Subject: a small walking humanoid for our camera lab

We are a university image-processing group that tracks moving figures with cameras. We need a small servo-driven biped humanoid that repeats the same walk day after day. We would build ten a year ourselves, for our own experiments.

It should stand about 500 mm tall and have 19 powered axes: six in each leg, three in each arm and a turning head. Each thigh must lift at least 75 degrees forward and each knee fold at least 100. Both feet must turn out at least 25 degrees at once. The hands need not grip, but each must carry a 50 g marker on an outstretched arm. Our cameras must tell head and hands from the body by colour, and see which way a hand is turned. One student carries the robot about, so 4.5 kg is the limit.

It works indoors on flat, hard floors, for 0.3 hours on a charge at an average of 30 W. Our chargers take three-cell lithium packs, 11.1 V, with XT60 plugs. The pack must come out with one hand tool. One switch must cut all drives; the robot may then sag, but must not damage itself. It will fall now and then, and students will repair it.

Bought parts and outside work should stay under 2,500 euros a robot; our own hours are not counted. Between our workshop and its regular suppliers we can have things cast, welded, turned, moulded in short runs, printed in plastic or metal, milled, folded from sheet, forged, coated and wired, and circuit boards made.

## Design

## What one leg has to hold

I budget 3.3 kg. A sum piece by piece comes nearer 3.8 kg, so I size with 3.8 kg, or 37 N.

- **Hip roll, on one foot:** the legs stand 77 mm apart, so the weight acts 38.5 mm inside the hip: 37.3 × 0.0385 = 1.44 N m.
- **Knee, bent 50 degrees:** the knee stands 42 mm ahead of the line from hip to ankle: 37.3 × 0.042 = 1.57 N m. The programmed walk bends a standing knee to 63 degrees: 37.3 × 0.0545 = 2.03 N m.
- **Shoulder, arm level:** 0.3 kg at no more than 100 mm and 50 g at the finger tip, 252 mm out, give 9.81 × (0.030 + 0.0126) = 0.42 N m.

Walking adds to the first figure; I estimate 1.8 N m, to be tested. Leg servos of 3.2 N m stall, counted at 0.6 of that, give 1.92 N m: only 7% above my estimate, and short of the knee's 2.03. The walk must keep a standing knee below 59 degrees. Arm servos of 0.8 N m give 0.48. The frames must stand a leg servo's stall.

## The main choices

| Question | Chosen | Weighed against it |
|---|---|---|
| Drives | Radio-control servos, two grades in one 56 × 27 × 47 mm case | Gearmotors with separate encoders and amplifiers: 18 sets would strain the 2,500 euros |
| Hip and ankle | Pitch and roll axes cross; pitch comes by push rod | Direct servos in series: at least 14 + 32 = 46 mm between axes, so 92 mm more leg, or shorter thighs and shins |
| The same | The same | Pitch servo beside the ankle: at 30 degrees of roll the sole's edge rises to 7 mm below the axis, where the servo needs 14 |
| Hip yaw | Two thin ball bearings round the servo's output | Leg hung on the output shaft, which then takes 1.44 N m of tilt at every step |
| Frame | Folded aluminium sheet on milled blocks | Printed nylon: about 40 times less stiff, so a 2 mm yoke becomes 7 mm, and the knees' horns are only 5 mm apart |

## Push rods that never reach dead centre

The hip-pitch servo sits in the thigh and the ankle-pitch servo high in the shin. Crank, rod and lever form a parallelogram, so the ratio is 1:1.

The hip swings from 30 degrees back to 90 forward. A crank pointing straight back would be at dead centre at 90. I skew crank and lever 30 degrees downward, which keeps the rod 30 degrees or more from it. At stall the 37 mm hip crank then loads its rod with 3.2 / (0.037 × cos 60°) = 173 N. The 34 mm ankle crank, over ±50 degrees, gives 146 N.

The hip rod runs 40.5 mm from the leg's middle, and the pivot bearings lie 24.5 mm to each side. The outer pivot therefore carries 173 × 65 / 49 = 230 N. This is why the outer thigh plate is screwed down right beside its bend. The ankle rod runs 13 mm further out, so that the two pass when the knee folds.

## A knee that folds past two servos

The thigh holds two servos, 30 mm apart. I set the knee axis 8 mm behind the line from hip to ankle, and the shin folds back 120 degrees. Without power the knee goes on to about 125, where its yoke lands on two screw heads. These stand 2.5 mm high; the knee's lead between them reaches 2.1 mm.

## Carrying load past the servos

At roll joints, elbow and knee a U-shaped yoke straddles the servo, with the horn on one arm and a 3 × 10 × 4 mm bearing in the other. The hip yoke's web is twisted by the full stall torque: 3 × 3,200 / (28 × 2²) = 86 MPa in shear, or 96 across a screw hole, against about 111 at yield. In 1.5 mm sheet they would be 152 and 170, so yokes are 2 mm. In the legs, two spring pins carry the torque from horn to yoke or crank, and screws only clamp.

At hip yaw the bearings' middles are 6 mm apart: 1.44 / 0.006 = 240 N on each. A milled housing leads this into the servo's mounting blocks. The shoulder-pitch yoke hangs on its horn alone, because an arm weighs only 0.3 kg.

## Ten a year: no tooling

| Pieces | Material | Process | What it asks of the shape |
|---|---|---|---|
| Frames, covers, hands (1.5 mm); yokes, soles (2); levers, cheeks, cranks (3) | Aluminium 5052-H32 | Laser and bend | Inside radius of one thickness; relief at bend ends |
| Servo blocks, yaw housings | Aluminium 6061-T6 | Milling | Windows with round corners |
| Horns, yaw hubs and spacers, neck post, pivot spacers | Aluminium 6061-T6 | Turning; splines broached | Room behind the spline for the broach |
| Chest posts, knee spacers | Aluminium 6061-T6 | Sawn and drilled | Plain bar |
| Push rods | Stainless steel 304 | Cut and threaded | M3 at both ends |
| Neck housing, strap catch | PA12 | Printing | Holes for tapping screws |
| Head dome; head base | Tinted resin; acetal | Printing; turning | Shelves in the dome for the base |

5052 folds without cracking, and a plate bent in a fall can be cut again from its file. The lead comb is cut from rubber sheet and the battery's pads from foam, and the controller board is made outside. Servos, bearings, ball links, connectors, pack and screws are bought.

## What the cameras see

The head is a blue dome. The hands are anodised gold against bright arms and a grey and black body. Each hand has a wide long finger and a narrow short thumb, so its outline shows which way it is turned.

## Supply and leads

Three cells of 1 Ah hold 11.1 Wh; the run takes 30 × 0.3 = 9 Wh. With everything stalled, ten leg servos at 2.7 A, eight others at 0.7 A and the neck draw 33 A, within the pack's 45 A. Left and right rails carry 16.3 A each behind 20 A fuses. The switch only holds their power transistors on, so a small rocker cuts every drive. Two lugs guard it in a fall on the back.

The neck servo runs at 5 V and has a smaller plug, which fits no 11.1 V socket. Leads hang in loops at the joints and enter the chest through a rubber comb.

## Building it and getting back in

1. Press bearings, standoffs and pivot spacers into their plates; screw each large servo to its blocks.
2. Hang the yaw units under the chest floor; add pelvis, posts and deck.
3. Build the legs and arms: fit the cranks, close the yokes, then fit the rods.
4. Add the head; slide in the board, plug the leads, then fit back plate and pack.

To charge, unplug the pack through the open left side, undo one screw and slide it out at the front. A catch holds the strap's other end.

## Check against the brief

| Target | Verdict |
|---|---|
| About 500 mm; 19 axes | Met: 495 mm; 19 |
| Thigh 75°, knee 100° | Met: 90° and 120° |
| Both feet turned out 25° | Met only with bent knees: 30° with the thighs 5° forward, heels 0.7 mm apart. With straight legs the knees' horns meet at about 14°: the lab must say if bent knees will do, or the hips must stand further apart |
| 50 g on each hand | Met in torque: 0.42 of 0.48 N m; the marker must be taped on |
| Colour and hand direction | To be tested under the lab's lights |
| Same walk daily, on hard floors | Not shown: scatter from servo play and wear must be measured; the soles are anodised aluminium and need rubber if they slip |
| 4.5 kg | To be weighed; 3.3 to 3.8 kg expected |
| 0.3 h at 30 W | To be tested; 9 of 11.1 Wh |
| 11.1 V, XT60; pack out with one tool | Met: three cells, XT60 plug; one M2.5 screw, 1.5 mm key |
| One switch; harmless sag | Switch met: it cuts both rails, which feed all 19 servos; sag to be tested |
| Falls and repair | To be tested |
| 2,500 euros | Not costed, and to be priced before release; served by radio-control servos, the cheaper grade in arms and trunk, and sheet without tooling |

Weak spots, still open:

- The levers see an estimated 180 MPa at stall at the end of travel, against 193 at yield. That is too close for an estimate: the levers need an exact sum or thicker sheet; to be tested.
- A leg both raised and spread nears the hip yoke. The controller must limit spread to 15 degrees at full lift, and hold back yaw there.
- With parallel legs the knees' horns are 5 mm apart, so a hip may roll inward only while the other rolls outward, or with the knees bent and the feet turned out.
- The cranks hang on their servos' own shafts. At stall the ankle's rod pulls with 146 N, 15.5 mm beyond the spline's foot, and one centre screw keeps the horn seated; the load on the shaft's bearings is to be worked out, and all this to be tested.
- A fall on an arm loads the shoulder servo's own bearings; if they can't take it, the yoke needs a bearing of its own.
- To change a servo at a leg's roll joint or knee, its horn must be drawn off with two pressed pins. It needs threaded holes for jacking screws, which aren't in the model yet.

design.py (build123d, millimetres) builds the pieces and their assembly, and ends with product, the parts list, where each made piece names the folder of its shop programs. Its other words: bodies: what moves as one, the first standing still; joins: how the copies of a body hold; joints: a tree, each at 0 in the pose drawn; loops: pins that close a linkage; cables: drawn only; order: each copy with the way it comes from, and how far; show: about six seconds of the product at work; yearly: how many are made in a year; spec: the ratings, loads, sizes and flows of such a product; drives: what moves each axis; tools: tool points with their payload; balances: it walks, flies, swims or balances. Part 1 of 3:

FILE: design.py
"""Servo biped, about 500 mm tall, with 19 axes: six in each leg, three in each arm and a neck."""
from collections import defaultdict
from math import acos, asin, atan2, cos, degrees, hypot, radians, sin, tan

from build123d import *


# ---------------------------------------------------------------- stock and threads
SHEET, HEAVY = 1.5, 2  # frames; yokes and soles. Bends have one thickness as inside radius
PLATE = 3  # levers, cheeks and cranks
M2, M25, M3 = 2, 2.5, 3
FREE = {M2: 2.4, M25: 2.9, M3: 3.4}  # clearance holes
PITCH = {M2: 0.4, M25: 0.45, M3: 0.5}
CORNER, EDGE = 2, 0.3  # radius of a plate's corner; a turned edge's chamfer
CLINCH_D, IDLER_STANDOFF = 4.2, 4  # hole of a self-clinching standoff M3 or nut M2.5; the standoff's length
BEARING_D, BEARING_W, FLANGE_D, FLANGE_W, RING_D = 10, 4, 11.5, 1, 5.2  # F623ZZ
N7 = 0.01  # a reamed or bored seat is so much under its bearing
BEARING_SEAT = BEARING_D - N7
HEADS = {M2: (4, 1.6, 1.3), M25: (4.7, 1.4, 1.5), M3: (5.7, 1.65, 2)}  # across, high, key; ISO 7045 for M2, ISO 7380
SUNK_D, CAP_HEADS = {M2: 4.5, M3: 6.7}, {M25: (4.5, 2.5, 2), M3: (5.5, 3, 2.5)}  # ISO 10642; ISO 4762
PIN_D, PIN_L, PIN_WALL = 2, 5, 0.4  # spring pin ISO 8752
TAPPING_PILOT, TAPPING_DEPTH = 1.7, 6  # for a screw of 2.2 in nylon

# ---------------------------------------------------------------- large servo
# Its frame serves all that is screwed to it: z along the output from the foot of the blocks, x along the case.
CASE_L, CASE_W, CASE_NEAR, CASE_PLAY = 56, 27, -14, 0.5
CASE_FAR = CASE_NEAR + CASE_L
CASE_TOP, GEAR_TOP, TOWER_TOP, TOWER_D = 41.5, 44, 47, 20
LUG_T, LUG_W, LUG_Y = 3, 25, 6
SEAMS = (7, 28)
LEAD_Z, GROMMET = 16, 3
SPLINE_D, SPLINE_ROOT, SPLINE_TEETH, SPLINE_FOOT, SPLINE_TOP = 7.6, 6.8, 15, 47.5, 52.3
SPLINE_PLAY = 0.03
SHAFT_D, SHAFT_FOOT = 8, 37

BLOCK_W, BLOCK_H, BLOCK_T = 28, 32, 6
WINDOW_W, WINDOW_H, WINDOW_R = 17, 19, 2.5
BLOCK_X = (CASE_NEAR - 4, CASE_FAR + 4)
NEAR, FAR = BLOCK_X[0] - BLOCK_T / 2, BLOCK_X[1] + BLOCK_T / 2  # the blocks' outer faces
REAR, FRONT = NEAR - SHEET, FAR + SHEET  # the same, over a cover
HALF = BLOCK_W / 2
SIDE_Z, FACE_Z, FACE_Y = (10.5, 21.5), (4, 28), 10.5
LUG_HOLES = [(x, y) for x in BLOCK_X for y in (-LUG_Y, LUG_Y)]  # x, y: in the blocks' tops and feet
SIDE_HOLES = [(x, z) for x in BLOCK_X for z in SIDE_Z]  # x, z: in their sides
FACE_PAIR = [(0, z) for z in FACE_Z]  # y, z: in their faces
FACE_CORNERS = [(y, z) for y in (-FACE_Y, FACE_Y) for z in FACE_Z]
RAISE = {"hip": 8, "ankle": 14}  # the push rods' servos stand on taller blocks, so much clear of the inner side plate
TALL_H, TALL_FACE_Z, TALL_WINDOW = BLOCK_H + RAISE["ankle"], (8, 36), (10.5, 33.5)  # these blocks reach the outer side plate's bend; their window, from and to
FLANGE_Z, LID_Z = (14.5, 42.5), (14.5, 29.5)  # the screws of that plate's flange, and those of the knee yoke
BUTTRESS, BUTTRESS_W = 20, 5  # the thigh's blocks reach the bend by a buttress beside the servo's lug; its outer face and its width
LUG_TAP, BLIND_TAP, BLIND_DRILL = 8, 4.2, 4.9  # depths in the tall blocks
THIGH_FACE = [*[(0, z) for z in TALL_FACE_Z], (FACE_Y, TALL_FACE_Z[1])]  # y, z: in their faces
SHIN_FACE = [(y, z) for y in (-FACE_Y, 0, FACE_Y) for z in TALL_FACE_Z]
LEAD_D = 2
LEAD_HOLE, LIP, LEAD_BORE = 11, 1, 7  # passes a lead's plug; a split grommet lines it
LEAD_SLOT = 4.5  # opens that hole to the edge of a cover that slides on along the block

# ---------------------------------------------------------------- yokes and horns
YOKE_W, YOKE_INSIDE = 28, 58
IDLER_OUT = -IDLER_STANDOFF - BEARING_W + FLANGE_W  # the outer faces of a yoke's arms
HORN_OUT = IDLER_OUT + YOKE_INSIDE + 2 * HEAVY
YOKE_MID = (IDLER_OUT + HORN_OUT) / 2
REACH, ELBOW_REACH, KNEE_REACH = 36, 46, 32  # from the axis to the outside of the web
ELBOW_WEB = 34
HORN_D, HORN_T, HUB_D, PILOT_H, PILOT_HOLE, HORN_CIRCLE = 26, 3, 11, 1.5, 11.2, 17
HORN_FACE = HORN_OUT + HORN_T
HORN_WEB, HORN_BORE = 1.5, 7.5
SPLINE_MOUTH, RELIEF_D, RELIEF_W = 8, 8.5, 0.8  # the socket's lead-in; the groove that the broach runs out in
SCREW_SEAT = SPLINE_TOP + HORN_WEB
HORN_SQUARE = [(HORN_CIRCLE / 2 * cos(radians(a)), HORN_CIRCLE / 2 * sin(radians(a))) for a in range(0, 360, 90)]
HORN_DIAGONAL = [(HORN_CIRCLE / 2 * cos(radians(a)), HORN_CIRCLE / 2 * sin(radians(a))) for a in range(45, 360, 90)]
HORN_PINS = HORN_SQUARE[::2]  # in the legs two spring pins carry the torque from each horn to its yoke or crank
CRANK_HUB = {"hip": 4.5, "ankle": 11.5}  # a crank lies under its horn's disc; the ankle's stands further out, and passes the hip's and its ball link at any bend of the knee
CRANK_FACE = {name: SPLINE_FOOT + hub for name, hub in CRANK_HUB.items()}

# ---------------------------------------------------------------- legs
HIP_X, THIGH, SHIN, STACK = 38.5, 115, 120, 30  # STACK: from the knee servo up to the hip-pitch servo
ANKLE_Z = HEAVY + REACH
KNEE_Z = ANKLE_Z + SHIN
HIP_Z = KNEE_Z + THIGH
THIGH_ROD, SHIN_ROD = THIGH - STACK, SHIN - KNEE_REACH - HALF  # from servo to pivot
KNEE_BACK, KNEE_SPACER_W, JOGGLE = 8, 12, 60  # the knee stands behind the line from hip to ankle, so that the shin folds past the thigh
PIVOT_L, PIVOT_FOOT, PIVOT_RIM, PIVOT_NOSE = 5.5, 10, 2, 0.6  # the spacer under a pitch bearing
PIVOT_SEAT, PIVOT_PRESS = 6, 0.03  # its spigot in the cheek
PIVOT_FACE = HALF + PLATE + PIVOT_L
LEG_HALF = PIVOT_FACE + FLANGE_W  # to the inside of a side plate, which its bearing's flange backs
PIVOT_R, NECK_L, REAR_FLARE, FRONT_FLARE = 9, 26, 50, 6  # a side plate's tip; from the pivot, where its rear edge turns; from the blocks, its front
CHEEK_W = 14
STEP_OUT, STEP_IN = 15.5, 12.5  # the knee plate's edges over the hip-pitch and the knee servo, from the leg's middle
CRANK_R, CRANK_ROOT, CRANK_TIP = {"hip": 37, "ankle": 34}, 9, 4  # to the ball; the arm's half width at the axis and there
LEVER_SKEW = {"hip": 30, "ankle": 0}  # crank and lever point back, and so many degrees down; a rod stays 30 degrees or more from dead centre
BALLS = {name: (CRANK_R[name] * cos(radians(a)), CRANK_R[name] * sin(radians(a))) for name, a in LEVER_SKEW.items()}  # back, down
CRANK_OUT = {name: RAISE[name] + face - LEG_HALF for name, face in CRANK_FACE.items()}  # from the leg's middle to the face of crank and lever
LEVER_ROOT, LEVER_TAB = {"hip": (-18, 23), "ankle": (REAR, 24)}, {"hip": (0, 24), "ankle": (-9, 6)}  # from, to, along the roll servo
LEVER_WAIST, LEVER_TIP = {"hip": 17, "ankle": 6}, 5.5  # the lever's edge where the side plate swings past it; its end beyond the ball
LEVER_THROAT, LEVER_BLEND = 21, 8  # from the leg's middle, where that edge turns into the root; the radius there and at the root
LEVER_HOLE = {"hip": M3, "ankle": FREE[M3]}  # for the ball's screw; tapped where the bend leaves no seat for a nut
LEVER_WINDOW = (10, 38, -9, -1, 3)  # lightens the base on the side away from the lever
KNEE_RELIEF = 6  # the round-ended bend relief between a knee yoke's arm and its lid, where the knee's torque passes
KNEE_LANE, KNEE_NOTCH = LEG_HALF - LEAD_Z, (8, -4, 10, 24)  # the knee servo's lead, from the leg's middle; its notch's width, foot, mouth and top
CLIP_L, CLIP_W, CLIP_T = 5.5, 6, 0.8  # a P-clip, from its screw to its loop
BALL_D, BALL_RISE, BALL_L, LINK_L, LINK_D, LINK_GRIP = 7, 4, 7, 20, 6.5, 9
JAM_NUT, ROD_THREAD = 1.5, 14  # ISO 4035 M3
SOLE_TOE, SOLE_HEEL, SOLE_OUT, SOLE_IN_TOE, SOLE_IN_HEEL = 80, 40, 48, 32, 22
SOLE_HOLES = [(x, y) for x in (-9, 9) for y in (-19, 19)]

# ---------------------------------------------------------------- trunk
PELVIS_Z = HIP_Z + REACH + 1.5  # underside of the pelvis
FLOOR_Z = 365.5  # underside of the chest
SET_HOLE = 3.2  # for screws in a bent wall
PELVIS_EAR, PELVIS_TONGUE, PELVIS_NOTCH = 73, 24, 14
PELVIS_HALF, PELVIS_WINDOW = HIP_X + HALF, (-16, 16, -12, 40, 5)  # a window in its floor, between the hips
CHEST_W, CHEST_D, POST, POST_L, POST_TAP, POST_DRILL = 192, 120, 8, 45, 6, 8
POST_FOOT = 6  # a bright spacer under each post, within POST_L
POSTS = [(x * (CHEST_W - POST) / 2, y * (CHEST_D - POST) / 2) for x in (-1, 1) for y in (-1, 1)]
POST_CROSS = (17.5, 33.5)
DECK_Z = FLOOR_Z + SHEET + POST_L  # underside of the deck
SHOULDER_Z, SHOULDER_FOOT = DECK_Z + SHEET + HALF, 67
SHOULDER_X = SHOULDER_FOOT + HORN_FACE + REACH
FLOOR_WINDOWS = [(-64, -3, 26, 64), (0, 10, 48, 60), (64, -3, 26, 64)]  # x, y, width, depth
NOTCH_W, NOTCH_Z, COMB_Z = 102, 27, 31  # the back plate's notch and the leads in it, from the floor's top
COMB, COMB_LEADS, COMB_PITCH, COMB_GRIP, COMB_THROAT = (114, 17, 38, 3), 18, 5.5, 1.8, 1.3  # width, from, to, thickness
COMB_X = [(k - (COMB_LEADS - 1) / 2) * COMB_PITCH for k in range(COMB_LEADS)]
SWITCH_X, SWITCH_HOLE, SWITCH_BODY = 73, (19.2, 13), (19, 12.8, 11)  # panel cut-out of a 21 x 15 rocker switch
GUARD_W, GUARD_H = 24, 9  # the lugs above and below it
BOARD_W, BOARD_D, BOARD_T, BOARD_Y, BOARD_SPACER, SPACER_TAP = 174, 84, 1.6, -14, 6, 4.5
BOARD_Z = FLOOR_Z + SHEET + BOARD_SPACER
BOARD_SCREWS = [(-82.5, -16), (0, -16), (82.5, -16), (-82.5, 37.5), (82.5, 37.5)]
CHANNELS, SOCKET_PITCH, SOCKET_Y = 24, 7, -35.5
SOCKETS = [((k - (CHANNELS - 1) / 2) * SOCKET_PITCH, SOCKET_Y) for k in range(CHANNELS)]
SOCKET, PLUG, XH_PITCH, PLUG_FOOT, PLUG_GRIP = (5.75, 9.9, 7), (4.1, 8.1, 8), 2.5, 1.8, 0.03  # JST XH, three ways, on the servo rails
SMALL_CHANNELS, SERVO_WAYS = range(9, 15), 3  # the middle sockets give 5 V and are JST PH, so that no lead fits a socket of the other voltage
PACK, PACK_X, PACK_Y, PACK_PLAY = (73, 51, 15), 48, -16, 0.3  # three flat cells in a hard case, which keeps strap and screw heads off them
PAD, PAD_X, PAD_SQUEEZED = (10, 40, 3), (21, 45, 69), 2  # three strips; the strap's rear foot slides between two of them
STRAP_X, STRAP_W, STRAP_FOOT = 57, 10, 12
STOP_Y, STOP_H = 10, 9  # the strap's arms round the pack's sides
STRAP_END = PACK[1] / 2 + PACK_PLAY + SHEET + STRAP_FOOT
STRAP_SCREW = (STRAP_X, PACK_Y - STRAP_END + STRAP_W / 2)
CATCH, CATCH_REACH, CATCH_PLAY, CATCH_LEAD = (16, 19, 6), 9, 0.4, 1.5  # holds the strap's rear foot; how far it reaches under it
CATCH_HOLES = [(x, 5) for x in (-4, 4)]  # from the end of that foot
INLET, XT60_PITCH, XT60, XT60_NOSE = (77, -8.4), 7.2, (15.5, 8.3), (13.5, 6.3, 7.5)  # on the board, the middle of the pins of the pack's socket, which faces back; its section; the plug's nose
XT60_BACK, XT60_MOUTH, XT60_PLUG = 1.9, 16.4, 16  # the socket's ends, from its pins; the plug's body
INLET_PINS = [(INLET[0] + s * XT60_PITCH / 2, INLET[1]) for s in (-1, 1)]  # minus and plus
BAY_X, BAY_Y = 68, (INLET[1] + XT60_MOUTH, 33)  # a bay in the board's edge, where the plug lies inside the chest and is drawn off
COUPLING, COUPLING_AT = (7, 11, 20), (101, -22, 388)  # the white plug beside the chest, which lengthens the left elbow's lead
PH_PITCH, PH_WALL, PH_TOP, PH_SIDE, PH_PLUG = 2, 1.95, (4.5, 6), (1.35, 6.25, 4.8), (3.2, 6.5)  # JST PH: top entry, deep and high; side entry, back, mouth and high
LOOP, LOOP_WAYS = (62.5, 14), 2  # on the board, the switch's socket
SERIAL, PROGRAM, SERIAL_WAYS, PROGRAM_WAYS = (PH_SIDE[1] - BOARD_W / 2, 5), (PH_SIDE[1] - BOARD_W / 2, 22), 4, 6  # they face out of the chest's open right side
START, BUTTON, BUTTON_FRONT, BUTTON_TIP = (-81.9, -6.5), (6.8, 7.5, 7.4), 2.6, 5.85  # the start button beside them; its face and tip from its pins

# ---------------------------------------------------------------- hip yaw, in the yaw servo's frame
YAW_FACE = FLOOR_Z - HIP_Z - REACH  # the hip yoke's web
UPPER_RACE, LOWER_RACE, RACE_W = (25, 32), (20, 27), 4  # bore and outside of bearings 6705ZZ and F6704ZZ
RACE_FLANGE, RACE_RING, RACE_PLAY, RACE_FLOAT = (28.5, 0.8), 1.1, 0.02, 0.15  # the lower one's flange; a ring's wall; the hub's play, across and along
SPACER_D, SPACER_BORE, SPACER_T = 24, 20.1, 1
YAW_RIM, YAW_LIP, CUP_D = GEAR_TOP + 0.5, 0.8, TOWER_D + 1
UPPER_Z, LOWER_Z = YAW_RIM + YAW_LIP + RACE_FLOAT, YAW_FACE - SPACER_T - RACE_W  # where the two bearings begin
YAW_PILOT, YAW_CIRCLE, YAW_TAP, YAW_DRILL, YAW_BROACH = 9, 15, 5, 6, SPLINE_TOP + 1.5
YAW_SQUARE = [(x * YAW_CIRCLE / HORN_CIRCLE, y * YAW_CIRCLE / HORN_CIRCLE) for x, y in HORN_SQUARE]
HOUSING_FOOT, HOUSING_FACE, BOSS_END = BLOCK_H + LUG_T, 51, LOWER_Z + RACE_W - RACE_FLANGE[1]
HOUSING_D, HOUSING_END, BOSS_D, BOSS_HOLE = 36, 20, 31, 33  # round the bearing; the width at its ends; the boss, and its hole in the pelvis
HOUSING_X, HOUSING_GAP, FOOT_GAP = (NEAR + 0.3, FAR - 0.3), (CASE_NEAR - 0.3, CASE_FAR + 0.3), 6  # its ends; between its feet, along and across
HOUSING_MOUTH, HOUSING_RELIEF, HOUSING_WINDOW = 32.6, (30, 0.5), (20, 40, 16, 4)  # the way in past the feet; clear of the inner ring; from, to, width, radius

# ---------------------------------------------------------------- arms
UPPER_ARM = FAR + ELBOW_REACH
ELBOW_Y = YOKE_MID - BLOCK_H / 2
CHANNEL_LIP = 8
CHANNEL_PLAY = 0.3  # between each bent lip and the blocks
HAND_L, HAND_IN, HAND_OUT, FINGER_W, THUMB_W, THUMB_L, PALM_L = 108, -4, 39, 22.5, 11.5, 88, 47

# ---------------------------------------------------------------- head; z from the underside of the deck
NECK_Y = -13
MICRO, MICRO_NEAR, MICRO_TOP, MICRO_TOWER, MICRO_LUGS, MICRO_LUG_T = (23, 12, 22), -6, 4.5, 8, (-8.5, 19.5), 2
MICRO_SPLINE, MICRO_ROOT, MICRO_TEETH, MICRO_FOOT, MICRO_END = 4.8, 4.3, 20, 8.5, 11.5
COLLAR_D, COLLAR_TIP, COLLAR_RIM, COLLAR_H, NECK_SCREWS = 20, 14, 3, 8.5, (-13.5, 24.5)  # the housing above the deck, and its screws
CRADLE_W, CRADLE_Y, NECK_DROP, NECK_RECESS, NECK_FLOAT = 17, (-17, 28), 10, 12.4, 0.5  # under the deck it carries the servo
NECK_D, NECK_PLAY, NECK_FLANGE, NECK_FOOT, NECK_TOP, CROSS_Z = 8, 0.08, 11, MICRO_FOOT - NECK_DROP, 24, 17  # the post and its cross screw
NECK_MOUTH, NECK_BROACH, NECK_PILOT = 5.2, 4, 6  # its socket's lead-in, the teeth's length and the hole's
STEM_D, DISC_D, DISC_Z, DISC_T = 12, 54, 42.5, 2
DOME_WALL, RIM_Z, RIM_TILT, CHIN_W = 1.6, 37.5, 13, 5
DOME = [(21, 27, -35, 30), (31, 32.5, -37, 35), (41, 35.5, -37.5, 37), (52, 36.5, -36.5, 35), (63, 35, -34.5, 29),
        (72, 31, -31, 21), (78.5, 24, -26, 12), (82, 14, -18, 2), (83, 6, -12, -4)]  # z, half width, front, back
SHELF_R, SHELF_ANGLES, SHELF_W, SHELF_H, SHELF_PILOT = 22, (-90, 30, 150), 8, 7, 1.8

# ---------------------------------------------------------------- ranges from upright, and the pose as drawn (left, right)
RANGE = {"shoulder pitch": (-30, 150), "shoulder roll": (-10, 150), "elbow": (-70, 110), "hip yaw": (-30, 30), "hip roll": (-15, 45),
         "hip pitch": (-30, 90), "knee": (0, 120), "ankle pitch": (-50, 50), "ankle roll": (-30, 30), "neck pan": (-80, 80)}
STANCE = {"shoulder pitch": (8, 20), "shoulder roll": (27, 35), "elbow": (25, 97), "hip yaw": (25, 28), "hip roll": (-1, 4),
          "hip pitch": (16, 18), "knee": (10, 10)}
LEAN, HEAD_TURN = 5.5, -35


# ================================================================ features that many pieces share
def bore(plane, points, d, depth, both=False):
    """Holes at points of a plane, cut against its normal."""
    with BuildSketch(plane) as holes:
        with Locations(*points):
            Circle(d / 2)
    extrude(holes.sketch, amount=-depth, both=both, mode=Mode.SUBTRACT)


def pierce(points, d):
    """Holes in the sketch of a plate."""
    with Locations(*points):
        Circle(d / 2, mode=Mode.SUBTRACT)


def thread_hole(plane, points, d, tap, drill):
    """A thread that is drilled deeper than it is tapped."""
    bore(plane, points, d, tap)
    bore(plane, points, d - PITCH[d], drill)


def panel(u0, u1, v0, v1, r=0, mode=Mode.ADD):
    """A rectangle between four lines of a sketch, with corners of radius r."""
    with Locations(((u0 + u1) / 2, (v0 + v1) / 2)):
        if r:
            RectangleRounded(abs(u1 - u0), abs(v1 - v0), r, mode=mode)
        else:
            Rectangle(abs(u1 - u0), abs(v1 - v0), mode=mode)


def outline(*corners):
    """A polygon in a sketch; a corner (u, v, r) is rounded."""
    area = sum(a[0] * b[1] - a[1] * b[0] for a, b in zip(corners, corners[1:] + corners[:1]))
    with BuildSketch() as shape:
        Polygon(*[c[:2] for c in (corners if area > 0 else corners[::-1])], align=None)
        for u, v, r in (c for c in corners if len(c) > 2):
            fillet(shape.vertices().sort_by_distance((u, v, 0))[0], r)
    add(shape.sketch)


def bent(plane, middle, t):
    """The section of a sheet that is bent square along the middle line given."""
    with BuildSketch(plane) as section:
        for a, b in zip(middle, middle[1:]):
            du, dv = (t / 2 * (a[0] == b[0]), t / 2 * (a[1] == b[1]))
            panel(a[0] - du, b[0] + du, a[1] - dv, b[1] + dv)
        for a, b, c in zip(middle, middle[1:], middle[2:]):
            inward = (Vector(a) - Vector(b)).normalized() + (Vector(c) - Vector(b)).normalized()
            with Locations(b):
                Rectangle(t, t)
            fillet(section.vertices().sort_by_distance(Vector(b) + inward * t / 2)[0], t)
            fillet(section.vertices().sort_by_distance(Vector(b) - inward * t / 2)[0], 2 * t)
    return section.sketch


def turned(*profile, mode=Mode.ADD):
    """Revolves the corners (r, z) about z."""
    with BuildSketch(Plane.XZ) as half:
        outline(*profile)
    revolve(half.sketch, Axis.Z, mode=mode)


def teeth(d, root, count):
    """The corners of a servo's spline."""
    return [((root if k % 2 else d) / 2 * cos(radians(180 * k / count)), (root if k % 2 else d) / 2 * sin(radians(180 * k / count))) for k in range(2 * count)]


def spline(corners, z0, z1, mode):
    with BuildSketch(Plane.XY.offset(z0)) as section:
        Polygon(*corners, align=None)
    extrude(section.sketch, amount=z1 - z0, mode=mode)


def tangent(point, centre, r, side):
    """Where a line from the point touches a circle."""
    du, dv = point[0] - centre[0], point[1] - centre[1]
    a = atan2(dv, du) + side * acos(r / hypot(du, dv))
    return centre[0] + r * cos(a), centre[1] + r * sin(a)


def mirrored(part, about):
    with BuildPart() as other:
        add(part)
        mirror(about=about, mode=Mode.REPLACE)
    return other.part


SPLINE_SOCKET = teeth(SPLINE_D + SPLINE_PLAY, SPLINE_ROOT + SPLINE_PLAY, SPLINE_TEETH)
MICRO_SOCKET = teeth(MICRO_SPLINE + SPLINE_PLAY, MICRO_ROOT + SPLINE_PLAY, MICRO_TEETH)
FOOT = (Align.CENTER, Align.CENTER, Align.MIN)


# ================================================================ servo mounts
def make_servo_block():
    """Carries a servo's lug, and has threads on every side for the plates."""
    with BuildPart() as block:
        with BuildSketch():
            panel(-HALF, HALF, 0, BLOCK_H, CORNER)
            with Locations((0, BLOCK_H / 2)):
                RectangleRounded(WINDOW_W, WINDOW_H, WINDOW_R, mode=Mode.SUBTRACT)
            pierce(FACE_PAIR + FACE_CORNERS, M25)
        extrude(amount=BLOCK_T / 2, both=True)
        bore(Plane.XZ, [(-LUG_Y, 0), (LUG_Y, 0)], M3, BLOCK_H)
        bore(Plane.YZ, [(z, 0) for z in SIDE_Z], M25, HALF, both=True)
    return block.part


THIGH_H = BLOCK_H + RAISE["hip"]
THIGH_BLOCK = [(BUTTRESS, 0, CORNER), (-HALF, 0, CORNER), (-HALF, THIGH_H, CORNER), (BUTTRESS - BUTTRESS_W, THIGH_H, WINDOW_R), (BUTTRESS - BUTTRESS_W, TALL_H, 0.5), (BUTTRESS, TALL_H, 1)]
SHIN_BLOCK = [(HALF, 0, CORNER), (-HALF, 0, CORNER), (-HALF, TALL_H, CORNER), (HALF, TALL_H, CORNER)]
BLOCK_WALL = HALF - WINDOW_W / 2


def tall_block(corners, side, face_holes, lug_seat):
    """What thigh block and shin block share; the outer side plate's flange lies on the face x = side."""
    with BuildSketch() as shape:
        outline(*corners)
        panel(BLOCK_WALL - HALF, side - BLOCK_WALL, *TALL_WINDOW, WINDOW_R, mode=Mode.SUBTRACT)
        pierce(face_holes, M25)
    extrude(shape.sketch, amount=BLOCK_T / 2, both=True)
    for end in (Plane.XZ, Plane.XZ.offset(-lug_seat).reverse()):  # the drills run out in the window
        thread_hole(end, [(-LUG_Y, 0), (LUG_Y, 0)], M3, LUG_TAP, lug_seat / 2)
    bore(Plane.YZ.offset(side), [(FLANGE_Z[0], 0)], M25, BLOCK_WALL)


def make_thigh_block():
    """Carries the hip-pitch servo's lug, and with its buttress the outer thigh plate, next to the bend."""
    with BuildPart() as block:
        tall_block(THIGH_BLOCK, BUTTRESS, THIGH_FACE, THIGH_H)
        bore(Plane.YZ.offset(BUTTRESS), [(FLANGE_Z[1], 0)], M25, BUTTRESS_W + WINDOW_R)
    return block.part


def make_shin_block():
    """Carries the ankle-pitch servo's lug, the outer shin plate next to its bend, and the knee yoke."""
    with BuildPart() as block:
        tall_block(SHIN_BLOCK, HALF, SHIN_FACE, TALL_H)
        thread_hole(Plane.YZ.offset(HALF), [(FLANGE_Z[1], 0)], M25, BLIND_TAP, BLIND_DRILL)
        bore(Plane.YZ.offset(BLOCK_WALL - HALF), [(z, 0) for z in LID_Z], M25, BLOCK_WALL)
    return block.part


def horn_blank(under, pilot):
    """A splined hub, and a disc whose underside lies at z = under."""
    hub, disc, face, root, c = HUB_D / 2, HORN_D / 2, under + HORN_T, SPLINE_ROOT / 2, EDGE
    top = face + pilot
    crown = [(hub, face), (hub, top - c), (hub - c, top)] if pilot else []
    turned((root, SPLINE_FOOT + SPLINE_MOUTH / 2 - root), (SPLINE_MOUTH / 2, SPLINE_FOOT), (hub - c, SPLINE_FOOT), (hub, SPLINE_FOOT + c), (hub, under), (disc, under), (disc, face - c),
           (disc - c, face), *crown, (HORN_BORE / 2, top), (HORN_BORE / 2, SCREW_SEAT),
           (FREE[M3] / 2, SCREW_SEAT), (FREE[M3] / 2, SPLINE_TOP), (RELIEF_D / 2, SPLINE_TOP), (RELIEF_D / 2, SPLINE_TOP - RELIEF_W), (root, SPLINE_TOP - RELIEF_W))
    spline(SPLINE_SOCKET, SPLINE_FOOT, SPLINE_TOP - RELIEF_W / 2, Mode.SUBTRACT)


def make_horn():
    """For the arms. Its hub reaches through a yoke's arm to the spline; the shoulder yoke's web sits on its pilot."""
    with BuildPart() as horn:
        horn_blank(HORN_OUT, PILOT_H)
        bore(Plane.XY.offset(HORN_FACE), HORN_DIAGONAL, FREE[M2], HORN_T)
        bore(Plane.XY.offset(HORN_FACE), HORN_SQUARE, M25, HORN_T)
    return horn.part


def pinned_horn(under, pilot=0):
    with BuildPart() as horn:
        horn_blank(under, pilot)
        bore(Plane.XY.offset(under + HORN_T), HORN_DIAGONAL, FREE[M25], HORN_T)
        bore(Plane.XY.offset(under + HORN_T), HORN_PINS, PIN_D, HORN_T)
    return horn.part


def make_grey_horn():
    """For the legs' yokes."""
    return pinned_horn(HORN_OUT, PILOT_H)


def make_hip_horn():
    return pinned_horn(CRANK_FACE["hip"])


def make_ankle_horn():
    return pinned_horn(CRANK_FACE["ankle"])


def make_yaw_hub():
    """A cup over the yaw servo's tower. It turns in two bearings and floats on the spline, which gives it torque alone."""
    upper, lower = (UPPER_RACE[0] - RACE_PLAY) / 2, (LOWER_RACE[0] - RACE_PLAY) / 2
    lip, step, pilot, top, root, c = UPPER_RACE[0] / 2 + RACE_RING, UPPER_Z + RACE_W + EDGE, YAW_PILOT / 2, YAW_FACE + PILOT_H, SPLINE_ROOT / 2, EDGE
    with BuildPart() as part:
        turned((root, SPLINE_FOOT + SPLINE_MOUTH / 2 - root), (SPLINE_MOUTH / 2, SPLINE_FOOT), (CUP_D / 2, SPLINE_FOOT), (CUP_D / 2, YAW_RIM), (lip, YAW_RIM), (lip, YAW_RIM + YAW_LIP),
               (upper, YAW_RIM + YAW_LIP), (upper, step - c), (upper - c, step), (lower, step), (lower, YAW_FACE - c), (lower - c, YAW_FACE),
               (pilot, YAW_FACE), (pilot, top - c), (pilot - c, top), (root, top))
        spline(SPLINE_SOCKET, SPLINE_FOOT, YAW_BROACH, Mode.SUBTRACT)
        bore(Plane.XY.offset(YAW_FACE), YAW_SQUARE, M25, YAW_TAP)
        bore(Plane.XY.offset(YAW_FACE), YAW_SQUARE, M25 - PITCH[M25], YAW_DRILL)
    return part.part


def housing_plan():
    """A ring round the bearings, drawn out to the servo's two lugs."""
    near, far = [(x, HOUSING_END / 2) for x in HOUSING_X]
    side = [(*far, CORNER), tangent(far, (0, 0), HOUSING_D / 2, 1), tangent(near, (0, 0), HOUSING_D / 2, -1), (*near, CORNER)]
    with BuildSketch() as plan:
        outline(*side, *[(x, -y, *r) for x, y, *r in side[::-1]])
        Circle(HOUSING_D / 2)
    return plan.sketch


def make_yaw_housing():
    """Stands on the yaw servo's lugs, and leads the leg's weight and tilting moment past the servo into its blocks."""
    upper, lower, mouth, shoulder = (UPPER_RACE[1] - N7) / 2, (LOWER_RACE[1] - N7) / 2, HOUSING_MOUTH / 2, UPPER_Z + RACE_W
    relief, step = HOUSING_RELIEF[0] / 2, shoulder + HOUSING_RELIEF[1]
    with BuildPart() as housing:
        with BuildSketch(Plane.XY.offset(YAW_RIM)):
            add(housing_plan())
            start, end, wide, r = HOUSING_WINDOW
            panel(start, end, -wide / 2, wide / 2, r, mode=Mode.SUBTRACT)
        extrude(amount=HOUSING_FACE - YAW_RIM)
        with BuildSketch(Plane.XY.offset(HOUSING_FOOT)):
            add(housing_plan())
            panel(NEAR, FAR, -HOUSING_END / 2, HOUSING_END / 2, mode=Mode.INTERSECT)
            panel(*HOUSING_GAP, -HALF, HALF, mode=Mode.SUBTRACT)
            panel(NEAR, FAR, -FOOT_GAP / 2, FOOT_GAP / 2, mode=Mode.SUBTRACT)
        extrude(amount=YAW_RIM - HOUSING_FOOT)
        with Locations((0, 0, HOUSING_FACE)):
            Cylinder(BOSS_D / 2, BOSS_END - HOUSING_FACE, align=FOOT)
        turned((0, HOUSING_FOOT), (mouth, HOUSING_FOOT), (mouth, YAW_RIM), (upper, YAW_RIM + mouth - upper), (upper, shoulder), (relief, shoulder), (relief, step),
               (lower, step), (lower, BOSS_END - EDGE), (lower + EDGE, BOSS_END), (0, BOSS_END), mode=Mode.SUBTRACT)
        bore(Plane.XY.offset(HOUSING_FACE), LUG_HOLES, FREE[M3], HOUSING_FACE - HOUSING_FOOT)
    return housing.part


def make_yaw_spacer():
    """Carries the body's weight from the lower bearing's inner ring to the hip yoke."""
    return tube(SPACER_D, SPACER_BORE, SPACER_T)


def make_base_plate():
    """Lies under two blocks; at the knee it carries the idler's standoff."""
    with BuildPart() as plate:
        with BuildSketch():
            panel(REAR, FRONT, -HALF, HALF, CORNER)
            pierce(LUG_HOLES, FREE[M3])
            pierce([(0, 0)], CLINCH_D)
        extrude(amount=-SHEET)
    return plate.part


# ================================================================ yokes
def yoke(reach, back, front, pinned=False):
    """A U round a servo, its web at x = -reach from y = back to front; one arm takes the bearing, the other the horn."""
    end, root = YOKE_W / 2, -reach + 2 * HEAVY + 1
    arms = (IDLER_OUT + HEAVY / 2, HORN_OUT - HEAVY / 2)
    extrude(bent(Plane.XZ, [(end, arms[0]), (HEAVY / 2 - reach, arms[0]), (HEAVY / 2 - reach, arms[1]), (end, arms[1])], HEAVY), amount=max(-back, front), both=True)
    with BuildSketch(Plane.XY.offset(IDLER_OUT)) as shape:
        outline((-reach, back), (root, back), tangent((root, back), (0, 0), end, 1), tangent((root, front), (0, 0), end, -1), (root, front), (-reach, front))
        Circle(end)
    extrude(shape.sketch, amount=HORN_OUT - IDLER_OUT, mode=Mode.INTERSECT)
    bore(Plane.XY.offset(IDLER_OUT + HEAVY), [(0, 0)], BEARING_SEAT, HEAVY)
    bore(Plane.XY.offset(HORN_OUT), [(0, 0)], PILOT_HOLE, HEAVY)
    bore(Plane.XY.offset(HORN_OUT), HORN_DIAGONAL, M25 if pinned else M2, HEAVY)
    if pinned:
        bore(Plane.XY.offset(HORN_OUT), HORN_PINS, PIN_D, HEAVY)


def web(reach):
    """The inner face of a yoke's web, with its origin between the arms."""
    return Plane((HEAVY - reach, 0, YOKE_MID), x_dir=(0, 1, 0), z_dir=(1, 0, 0))


ELBOW_HOLES = [(z - BLOCK_H / 2, y) for y, z in FACE_CORNERS]
KNEE_HOLES = [(x + KNEE_BACK, 2 * LEG_HALF - YOKE_MID - z) for x in BLOCK_X for z in LID_Z]


def hung_yoke(pilot, holes, pinned=False):
    """Its web is screwed to a horn or hub."""
    with BuildPart() as part:
        yoke(REACH, -YOKE_W / 2, YOKE_W / 2, pinned)
        bore(web(REACH), [(0, 0)], pilot, HEAVY)
        bore(web(REACH), holes, FREE[M25], HEAVY)
    return part.part


def make_yoke():
    """At the shoulder."""
    return hung_yoke(PILOT_HOLE, HORN_SQUARE)


def make_hip_yoke():
    return hung_yoke(YAW_PILOT + PILOT_HOLE - HUB_D, YAW_SQUARE, pinned=True)


def make_foot_yoke():
    with BuildPart() as part:
        yoke(REACH, -YOKE_W / 2, YOKE_W / 2, pinned=True)
        bore(web(REACH), SOLE_HOLES, M2, HEAVY)
    return part.part


def make_elbow_yoke():
    with BuildPart() as part:
        yoke(ELBOW_REACH, -ELBOW_WEB / 2, ELBOW_WEB / 2)
        bore(web(ELBOW_REACH), ELBOW_HOLES, FREE[M25], HEAVY)
    return part.part


def make_right_knee_yoke():
    """Its web runs forward as the shin's lid."""
    wide, flat, relief, front = YOKE_INSIDE / 2 + HEAVY, YOKE_INSIDE / 2 - HEAVY - 1, HALF + KNEE_RELIEF, FRONT + KNEE_BACK
    with BuildPart() as part:
        yoke(KNEE_REACH, NEAR + KNEE_BACK, HALF, pinned=True)
        with BuildSketch(web(KNEE_REACH)):
            panel(HALF, relief, -flat, flat)
            outline((relief, -wide), (front, -wide, CORNER), (front, wide, CORNER), (relief, wide))
            pierce([(HALF + KNEE_RELIEF / 2, s * flat) for s in (-1, 1)], KNEE_RELIEF)
        extrude(amount=-HEAVY)
        bore(web(KNEE_REACH), KNEE_HOLES, FREE[M25], HEAVY)
    return part.part


def make_left_knee_yoke():
    return mirrored(make_right_knee_yoke(), Plane.XZ)


# ================================================================ legs
def lever_plate(joint):
    """The roll servo's base, with the lever that the push rod works on; the side plate swings past the lever's straight edge."""
    (back, down), out, root, tab, waist = BALLS[joint], CRANK_OUT[joint], LEVER_ROOT[joint], LEVER_TAB[joint], LEVER_WAIST[joint]
    ball = (down if joint == "hip" else -down, YOKE_MID - back)
    tip, wall, fold = ball[1] - LEVER_TIP, out - PLATE / 2, out - 2 * PLATE - 1
    flare = [(waist, LEG_HALF + SHEET + 2, CORNER), (tab[1], fold - 1, 1)] if tab[1] > waist else []
    heel = [(root[0], HALF, CORNER), (REAR, HALF, CORNER)] if root[0] > REAR else [(REAR, LEG_HALF, CORNER)]
    with BuildPart() as plate:
        extrude(bent(Plane.YZ.offset(REAR), [(-HALF, -PLATE / 2), (wall, -PLATE / 2), (wall, tip)], PLATE), amount=FRONT - REAR)
        with BuildSketch():
            outline((REAR, -HALF, CORNER), (FRONT, -HALF, CORNER), (FRONT, HALF, CORNER), (root[1], HALF, LEVER_BLEND), (waist, LEVER_THROAT, LEVER_BLEND), *flare,
                    (tab[1], out), (tab[0], out), (tab[0], fold), *heel)
            panel(*LEVER_WINDOW, mode=Mode.SUBTRACT)
            pierce(LUG_HOLES, FREE[M3])
            pierce([(0, 0)], CLINCH_D)
        extrude(amount=tip, mode=Mode.INTERSECT)
        fillet(plate.edges().filter_by(Axis.Y).group_by(Axis.Z)[0], CORNER)
        bore(Plane.XZ.offset(PLATE - out), [ball], LEVER_HOLE[joint], PLATE)
        with Locations(Plane.XY.offset(-PLATE).reverse()):  # the yoke's arm swings over these two screws
            with Locations(*LUG_HOLES[:2]):
                CounterSinkHole(FREE[M3] / 2, SUNK_D[M3] / 2, PLATE, counter_sink_angle=90)
    return plate.part


def make_left_hip_lever():
    return lever_plate("hip")


def make_right_hip_lever():
    return mirrored(lever_plate("hip"), Plane.XZ)


def make_right_ankle_lever():
    return lever_plate("ankle")


def make_left_ankle_lever():
    return mirrored(lever_plate("ankle"), Plane.XZ)


CHEEK_HOLES = [(x, SIDE_Z[1]) for x in BLOCK_X]


def make_cheek():
    """Lies beside a roll servo; a pitch pivot's spacer is pressed into it."""
    with BuildPart() as cheek:
        with BuildSketch():
            panel(REAR, FRONT, BLOCK_H - CHEEK_W - 1, BLOCK_H - 1, CORNER)
            pierce(CHEEK_HOLES, FREE[M25])
            pierce([(0, YOKE_MID)], PIVOT_SEAT)
        extrude(amount=PLATE / 2, both=True)
    return cheek.part


def make_pivot_spacer():
    """Tapped through: a spigot in the cheek, a wide foot on it, and a nose that leads in and bears on the inner ring alone."""
    spigot = (PIVOT_SEAT + PIVOT_PRESS) / 2
    with BuildPart() as spacer:
        turned((M3 / 2, -PLATE), (spigot - EDGE, -PLATE), (spigot, EDGE - PLATE), (spigot, 0), (PIVOT_FOOT / 2, 0), (PIVOT_FOOT / 2, PIVOT_RIM),
               (RING_D / 2, PIVOT_L - PIVOT_NOSE), (RING_D / 2, PIVOT_L), (M3 / 2, PIVOT_L))
    return spacer.part


def side_shape(length, side, start, r):
    """A side plate of thigh or shin: x forward, y from the servo's axis to the pivot; the blocks reach to y = side."""
    shoulder = (FRONT, side + FRONT_FLARE)
    outline((REAR, start, r) if r else (REAR, start), (FRONT, start, r) if r else (FRONT, start), (*shoulder, 8), tangent(shoulder, (0, length), PIVOT_R, 1),
            (-PIVOT_R, length), (-PIVOT_R, length - NECK_L, 10), (REAR, length - REAR_FLARE, 10))
    with Locations((0, length)):
        Circle(PIVOT_R)
    pierce([(0, length)], BEARING_SEAT)


def inner_plate(length, side):
    with BuildPart() as plate:
        with BuildSketch():
            side_shape(length, side, CASE_PLAY - HALF, CORNER)
            pierce(LUG_HOLES, FREE[M3])
        extrude(amount=SHEET / 2, both=True)
    return plate.part


FLANGE_HOLES = [(x, 2 * LEG_HALF + SHEET / 2 - z) for x in BLOCK_X for z in FLANGE_Z]


def outer_plate(length, side):
    """Its flange crosses the leg, and is screwed to the blocks' sides; two of the screws stand next to the bend, and take the rod's pull."""
    lid, across = side + SHEET / 2, 2 * LEG_HALF + SHEET / 2 - CASE_PLAY
    with BuildPart() as plate:
        extrude(bent(Plane.YZ.offset(REAR), [(length + PIVOT_R, 0), (lid, 0), (lid, across)], SHEET), amount=FRONT - REAR)
        with BuildSketch(Plane.XY.offset(-SHEET / 2)):
            side_shape(length, side, side, 0)
        extrude(amount=across + SHEET, mode=Mode.INTERSECT)
        fillet(plate.edges().filter_by(Axis.Y).group_by(Axis.Z)[-1], CORNER)
        bore(Plane.XZ.offset(-side), FLANGE_HOLES, FREE[M25], SHEET)
    return plate.part


def make_inner_thigh_plate():
    return inner_plate(THIGH_ROD, BUTTRESS)


def make_inner_shin_plate():
    return inner_plate(SHIN_ROD, HALF)


def make_left_thigh_plate():
    return outer_plate(THIGH_ROD, BUTTRESS)


def make_right_thigh_plate():
    return mirrored(make_left_thigh_plate(), Plane.XY)


def make_right_shin_plate():
    return outer_plate(SHIN_ROD, HALF)


def make_left_shin_plate():
    return mirrored(make_right_shin_plate(), Plane.XY)


KNEE_PLATE_HOLES = [(LEG_HALF - z, STACK) for z in TALL_FACE_Z] + [(z - LEG_HALF, 0) for z in FACE_Z]
HIP_LEAD, CLIP_HOLE = (LEG_HALF - LEAD_Z - RAISE["hip"], STACK), (LEG_HALF - TALL_FACE_Z[1], STACK + FACE_Y)
PLATE_EDGE, PLATE_TOP = LEG_HALF - 0.2, STACK + HALF - 0.2


def make_knee_plate():
    """Ties the thigh's two servos together: x toward the other leg, y up from the knee."""
    edge, top, low, high = PLATE_EDGE, PLATE_TOP, STACK / 2 - 2, STACK / 2 + 2
    with BuildPart() as plate:
        with BuildSketch():
            outline((-edge, -HALF, 1), (STEP_IN, -HALF, 1), (STEP_IN, high - edge + STEP_IN, 3), (edge, high, 3), (edge, top, 1),
                    (-STEP_OUT, top, 1), (-STEP_OUT, low + edge - STEP_OUT, 3), (-edge, low, 3))
            pierce(KNEE_PLATE_HOLES, FREE[M25])
        extrude(amount=SHEET / 2, both=True)
    return plate.part


def make_knee_spacer():
    """Between the knee plate and the knee servo's front block."""
    with BuildPart() as spacer:
        Box(KNEE_BACK, KNEE_SPACER_W, BLOCK_H, align=FOOT)
        bore(Plane.YZ, FACE_PAIR, FREE[M25], KNEE_BACK, both=True)
    return spacer.part


def make_left_thigh_back_plate():
    """Steps back over the knee servo. That servo's lead is laid from the side into a notch through the step, inside the sweep of the knee yoke."""
    start, side, mitre = HALF + SHEET, SHEET / 2, SHEET / 2 * tan(radians(JOGGLE / 2))
    end, edge, (wide, low, mouth, high) = start + KNEE_BACK / tan(radians(JOGGLE)), PLATE_EDGE, KNEE_NOTCH
    inner, outer = wide / 2 - KNEE_LANE, -wide / 2 - KNEE_LANE
    with BuildPart() as plate:
        with BuildSketch(Plane.YZ):
            outline((-HALF, KNEE_BACK + side), (start + mitre, KNEE_BACK + side, 2 * SHEET), (end + mitre, side, SHEET), (PLATE_TOP, side),
                    (PLATE_TOP, -side), (end - mitre, -side, 2 * SHEET), (start - mitre, KNEE_BACK - side, SHEET), (-HALF, KNEE_BACK - side))
        extrude(amount=edge, both=True)
        with BuildSketch():
            corners = [(-edge, -HALF), (edge, -HALF), (edge, PLATE_TOP), (-edge, PLATE_TOP), (-edge, high), (inner, high), (inner, low), (outer, low), (outer, mouth), (-edge, mouth)]
            outline(*[(*corner, CORNER) for corner in corners])
            pierce([*KNEE_PLATE_HOLES, CLIP_HOLE], FREE[M25])
            pierce([HIP_LEAD], LEAD_HOLE)
        extrude(amount=2 * KNEE_BACK, both=True, mode=Mode.INTERSECT)
    return plate.part


def make_right_thigh_back_plate():
    return mirrored(make_left_thigh_back_plate(), Plane.XY)


def make_shin_cover():
    with BuildPart() as cover:
        with BuildSketch():
            panel(0.1 - HALF, HALF - 0.1, TALL_FACE_Z[0] - FACE_Z[0], TALL_FACE_Z[1] + FACE_Z[0], CORNER)
            pierce(SHIN_FACE, FREE[M25])
        extrude(amount=SHEET)
    return cover.part


def crank_plate(radius):
    """Slides over its horn's hub, and is pinned and screwed under the disc."""
    with BuildPart() as crank:
        with BuildSketch():
            slope = acos((CRANK_ROOT - CRANK_TIP) / radius)
            flank = [(x + r * cos(slope), r * sin(slope)) for x, r in ((0, CRANK_ROOT), (radius, CRANK_TIP))]
            outline(*flank, *[(x, -y) for x, y in flank[::-1]])
            Circle(HORN_D / 2)
            with Locations((radius, 0)):
                Circle(CRANK_TIP)
            pierce([(0, 0)], PILOT_HOLE)
            pierce(HORN_DIAGONAL, M25)
            pierce(HORN_PINS, PIN_D)
            pierce([(radius, 0)], M3)
        extrude(amount=PLATE)
    return crank.part


def make_crank():
    """For the ankle."""
    return crank_plate(CRANK_R["ankle"])


def make_hip_crank():
    return crank_plate(CRANK_R["hip"])


def rod_length(centres):
    return centres - 2 * (LINK_L - LINK_GRIP)


def push_rod(centres):
    """Threaded M3 at both ends."""
    with BuildPart() as rod:
        Cylinder(M3 / 2, rod_length(centres), align=FOOT)
        chamfer(rod.edges().filter_by(GeomType.CIRCLE), EDGE)
    return rod.part


def make_thigh_rod():
    return push_rod(THIGH_ROD)


def make_shin_rod():
    return push_rod(SHIN_ROD)


def make_left_sole():
    with BuildPart() as sole:
        with BuildSketch():
            outline((-SOLE_IN_TOE, -SOLE_TOE, 3), (SOLE_OUT, -SOLE_TOE, 3), (SOLE_OUT, SOLE_HEEL, 3), (-SOLE_IN_HEEL, SOLE_HEEL, 3))
        extrude(amount=HEAVY)
        with Locations(Plane.XY.reverse()):
            with Locations(*SOLE_HOLES):
                CounterSinkHole(FREE[M2] / 2, SUNK_D[M2] / 2, HEAVY, counter_sink_angle=90)
    return sole.part


def make_right_sole():
    return mirrored(make_left_sole(), Plane.YZ)

# ================================================================ arms
def make_arm_channel():
    """The base of the upper arm's and the forearm's servo."""
    side, base = HALF + CHANNEL_PLAY + SHEET / 2, -SHEET / 2
    with BuildPart() as channel:
        extrude(bent(Plane.YZ.offset(NEAR), [(-side, CHANNEL_LIP), (-side, base), (side, base), (side, CHANNEL_LIP)], SHEET), amount=FAR - NEAR)
        fillet(channel.edges().filter_by(Axis.Y).group_by(Axis.Z)[-1], CORNER)
        bore(Plane.XY, LUG_HOLES, FREE[M3], SHEET)
        bore(Plane.XY, [(0, 0)], CLINCH_D, SHEET)
    return channel.part


def make_left_hand():
    """In the forearm servo's frame: a flange at the wrist, a wide finger and a short thumb."""
    wrist, tip, thumb, fork = FAR + 2 * SHEET + 1, FAR + HAND_L, FAR + THUMB_L, FAR + PALM_L
    slot = (HAND_IN + FINGER_W, HAND_OUT - THUMB_W)
    with BuildPart() as hand:
        extrude(bent(Plane.XY.offset(HAND_IN), [(FAR + SHEET / 2, HALF), (FAR + SHEET / 2, SHEET / 2 - HALF), (tip, SHEET / 2 - HALF)], SHEET), amount=HAND_OUT - HAND_IN)
        with BuildSketch(Plane.XZ):
            outline((FAR, -SHEET), (wrist, -SHEET), (wrist + 3, HAND_IN, 3), (tip, HAND_IN, 6), (tip, slot[0], 6), (fork, slot[0], 4), (fork, slot[1], 4),
                    (thumb, slot[1], 5), (thumb, HAND_OUT, 5), (wrist + 5, HAND_OUT, 5), (wrist, BLOCK_H + SHEET), (FAR, BLOCK_H + SHEET))
        extrude(amount=HALF, both=True, mode=Mode.INTERSECT)
        fillet(hand.edges().filter_by(Axis.X).group_by(Axis.Y)[-1], CORNER)
        bore(Plane.YZ.offset(FRONT), FACE_PAIR, FREE[M25], SHEET)
    return hand.part


def make_right_hand():
    return mirrored(make_left_hand(), Plane.XZ)


def make_shoulder_hood():
    """Covers a shoulder servo and its blocks; it slides down over the lead, which leaves at the back."""
    ends, top = (NEAR - SHEET / 2, FAR + SHEET / 2), HALF + 1.5 * SHEET
    with BuildPart() as part:
        extrude(bent(Plane.XY, [(ends[0], 0.2 - HALF), (ends[0], top), (ends[1], top), (ends[1], 0.2 - HALF)], SHEET), amount=BLOCK_H)
        bore(Plane.YZ.offset(FRONT), FACE_CORNERS, FREE[M25], FRONT - REAR)
        bore(Plane.YZ.offset(NEAR), FACE_PAIR, FREE[M25], SHEET)
        with BuildSketch(Plane.YZ.offset(FAR)):
            with Locations((0, LEAD_Z)):
                Circle(LEAD_HOLE / 2)
            panel(-HALF, 0, LEAD_Z - LEAD_SLOT / 2, LEAD_Z + LEAD_SLOT / 2)
        extrude(amount=SHEET, mode=Mode.SUBTRACT)
    return part.part


# ================================================================ trunk; x and y as in the robot
YAW_SCREWS = [(s * HIP_X + y, x) for s in (-1, 1) for x, y in LUG_HOLES]
SHOULDER_SCREWS = [(s * (SHOULDER_FOOT + z), x) for s in (-1, 1) for x, z in SIDE_HOLES]
PELVIS_FRONT, PELVIS_REAR = ([(s * HIP_X + y, FLOOR_Z - PELVIS_Z - z) for s in (-1, 1) for y, z in holes] for holes in (FACE_PAIR, FACE_CORNERS))
CATCH_Y = PACK_Y + STRAP_END
CATCH_SCREWS = [(STRAP_X + x, CATCH_Y + y) for x, y in CATCH_HOLES]
BACK_SCREWS = [(x, z) for x, y in POSTS if y > 0 for z in POST_CROSS]
BOARD_SEATS = [(x, y + BOARD_Y) for x, y in BOARD_SCREWS]


def make_pelvis():
    """A floor under the yaw housings, and two walls that rise from tongues between the legs and tie the servos' blocks together."""
    high, walls, roots = FLOOR_Z - PELVIS_Z - 0.2, (NEAR - SHEET / 2, FAR + SHEET / 2), (NEAR + SHEET + 1, FAR - SHEET - 1)
    with BuildPart() as pelvis:
        for wall, root in zip(walls, roots):
            extrude(bent(Plane.YZ, [(wall, high), (wall, SHEET / 2), (root, SHEET / 2)], SHEET), amount=PELVIS_TONGUE, both=True)
        with BuildSketch():
            panel(-PELVIS_EAR, PELVIS_EAR, REAR, FRONT, 4)
            for edge, root in zip((REAR, FRONT), roots):
                panel(-PELVIS_TONGUE - SHEET, PELVIS_TONGUE + SHEET, edge, root, mode=Mode.SUBTRACT)
            pierce([(-HIP_X, 0), (HIP_X, 0)], BOSS_HOLE)
            panel(*PELVIS_WINDOW, mode=Mode.SUBTRACT)
        extrude(amount=SHEET)
        with BuildSketch(Plane.XZ.offset(-NEAR), Plane.XZ.offset(-FRONT)):
            panel(-PELVIS_HALF, PELVIS_HALF, PELVIS_NOTCH, high, 1)
        extrude(amount=SHEET)
        bore(Plane.XZ.offset(-REAR), PELVIS_FRONT, SET_HOLE, SHEET)
        bore(Plane.XZ.offset(-FAR), PELVIS_REAR, SET_HOLE, SHEET)
        with BuildSketch(Plane.XZ.offset(-FRONT)):  # the rear wall slides up over the leads
            with Locations(*[(s * HIP_X, FLOOR_Z - PELVIS_Z - LEAD_Z) for s in (-1, 1)]):
                Circle(LEAD_HOLE / 2)
                Rectangle(LEAD_SLOT, LEAD_Z, align=(Align.CENTER, Align.MIN))
        extrude(amount=SHEET, mode=Mode.SUBTRACT)
    return pelvis.part


def make_pelvis_side():
    with BuildPart() as side:
        with BuildSketch():
            panel(REAR, FRONT, 0.2, FLOOR_Z - PELVIS_Z - PELVIS_NOTCH, CORNER)
            pierce(SIDE_HOLES, FREE[M25])
        extrude(amount=SHEET / 2, both=True)
    return side.part


def make_chest_floor():
    with BuildPart() as floor:
        with BuildSketch():
            RectangleRounded(CHEST_W, CHEST_D, 1)
            for x, y, w, d in FLOOR_WINDOWS:
                with Locations((x, y)):
                    RectangleRounded(w, d, 5, mode=Mode.SUBTRACT)
            pierce(POSTS + YAW_SCREWS + BOARD_SEATS, FREE[M3])
        extrude(amount=SHEET)
    return floor.part


def make_deck():
    with BuildPart() as deck:
        with BuildSketch():
            RectangleRounded(CHEST_W, CHEST_D, 1)
            pierce([(0, NECK_Y)], COLLAR_D + 0.6)
            pierce(POSTS, FREE[M3])
            pierce([*SHOULDER_SCREWS, STRAP_SCREW], FREE[M25])
            pierce(CATCH_SCREWS + [(0, NECK_Y + y) for y in NECK_SCREWS], FREE[M25])
        extrude(amount=SHEET)
    return deck.part


def make_chest_post():
    with BuildPart() as post:
        with Locations((0, 0, POST_FOOT)):
            Box(POST, POST, POST_L - POST_FOOT, align=FOOT)
        for end in (Plane.XY.offset(POST_L), Plane.XY.offset(POST_FOOT).reverse()):
            thread_hole(end, [(0, 0)], M3, POST_TAP, POST_DRILL)
        bore(Plane.XZ, [(0, z) for z in POST_CROSS], M25, POST / 2, both=True)
    return post.part


def make_back_plate():
    """Holds the switch between two lugs that take a fall on the back; the leads come in by a notch under the deck."""
    side, notch, top, relief = CHEST_W / 2, NOTCH_W / 2, POST_L + SHEET, 2 * SHEET + 1
    low, high, middle, tip = -SHEET / 2, top - SHEET / 2, -SHEET / 2, -SHEET - GUARD_H
    with BuildPart() as plate:
        extrude(bent(Plane.YZ.offset(SWITCH_X), [(low, tip), (low, middle), (high, middle), (high, tip)], SHEET), amount=GUARD_W / 2, both=True)
        fillet(plate.edges().filter_by(Axis.Y).group_by(Axis.Z)[0], CORNER)
        with BuildSketch():
            outline((-side, -SHEET, CORNER), (side, -SHEET, CORNER), (side, top, CORNER), (notch, top, CORNER), (notch, NOTCH_Z, CORNER),
                    (-notch, NOTCH_Z, CORNER), (-notch, top, CORNER), (-side, top, CORNER))
            with Locations((SWITCH_X, -SHEET), (SWITCH_X, top)):
                Rectangle(GUARD_W + 2 * SHEET, 2 * relief, mode=Mode.SUBTRACT)
            pierce(BACK_SCREWS, FREE[M25])
        extrude(amount=-SHEET)
        with Locations((SWITCH_X, POST_L / 2)):
            Box(*SWITCH_HOLE, 2 * SHEET, mode=Mode.SUBTRACT)
    return plate.part


def make_lead_comb():
    """Rubber over the notch: each lead is pushed down a slit, and gripped clear of the sheet's edge."""
    wide, low, high, thick = COMB
    with BuildPart() as comb:
        with BuildSketch():
            panel(-wide / 2, wide / 2, low, high, CORNER)
            pierce([(x, COMB_Z) for x in COMB_X], COMB_GRIP)
            for x in COMB_X:
                panel(x - COMB_THROAT / 2, x + COMB_THROAT / 2, COMB_Z, high, mode=Mode.SUBTRACT)
        extrude(amount=-thick)
    return comb.part


def make_battery_strap():
    """Its rear foot lies in the catch, and one screw draws up the front one; it slides out at the front with the pack."""
    wall, low, foot = PACK[1] / 2 + PACK_PLAY + SHEET / 2, -PAD_SQUEEZED - PACK[2] - SHEET / 2, STRAP_END
    with BuildPart() as strap:
        extrude(bent(Plane.YZ, [(-foot, -SHEET / 2), (-wall, -SHEET / 2), (-wall, low), (wall, low), (wall, -SHEET / 2), (foot, -SHEET / 2)], SHEET), amount=STRAP_W / 2, both=True)
        sides = [PACK_X - STRAP_X + s * (PACK[0] / 2 + PACK_PLAY + SHEET / 2) for s in (-1, 1)]
        extrude(bent(Plane.XZ.offset(-STOP_Y), [(sides[0], low + STOP_H), (sides[0], low), (sides[1], low), (sides[1], low + STOP_H)], SHEET), amount=STRAP_W / 2, both=True)
        bore(Plane.XY, [(0, STRAP_SCREW[1] - PACK_Y)], CLINCH_D, SHEET)
    return strap.part


def make_strap_catch():
    """A pocket under the deck: it guides and stops the strap's rear foot, and carries the pack while the screw is out."""
    (wide, long, high), mouth, side, floor = CATCH, -CATCH_REACH, STRAP_W / 2 + CATCH_PLAY, -SHEET - CATCH_PLAY
    with BuildPart() as catch:
        with BuildSketch():
            panel(-wide / 2, wide / 2, mouth, mouth + long)
            pierce(CATCH_HOLES, TAPPING_PILOT)
        extrude(amount=-high)
        with BuildSketch(Plane.XZ.offset(-CATCH_PLAY)):
            panel(-side, side, floor, 0)
        extrude(amount=CATCH_REACH + CATCH_PLAY, mode=Mode.SUBTRACT)
        with BuildSketch(Plane.XZ.offset(-mouth)):
            panel(-side - CATCH_LEAD, side + CATCH_LEAD, floor - CATCH_LEAD, CATCH_LEAD)
        extrude(amount=-CATCH_LEAD, taper=45, mode=Mode.SUBTRACT)
    return catch.part


def make_battery_pad():
    with BuildPart() as pad:
        with BuildSketch():
            RectangleRounded(*PAD[:2], 3)
        extrude(amount=-PAD[2])
    return pad.part


def make_controller_board():
    side, end = BOARD_W / 2, BOARD_D / 2
    corners = [(-side, -end), (side, -end), (side, BAY_Y[0]), (BAY_X, BAY_Y[0]), (BAY_X, BAY_Y[1]), (side, BAY_Y[1]), (side, end), (-side, end)]
    with BuildPart() as board:
        with BuildSketch():
            outline(*[(*corner, 1 if corner[1] == BAY_Y[0] else CORNER) for corner in corners])
            pierce(BOARD_SCREWS, 3.2)
            pierce(INLET_PINS, 2.7)
        extrude(amount=BOARD_T)
    return board.part
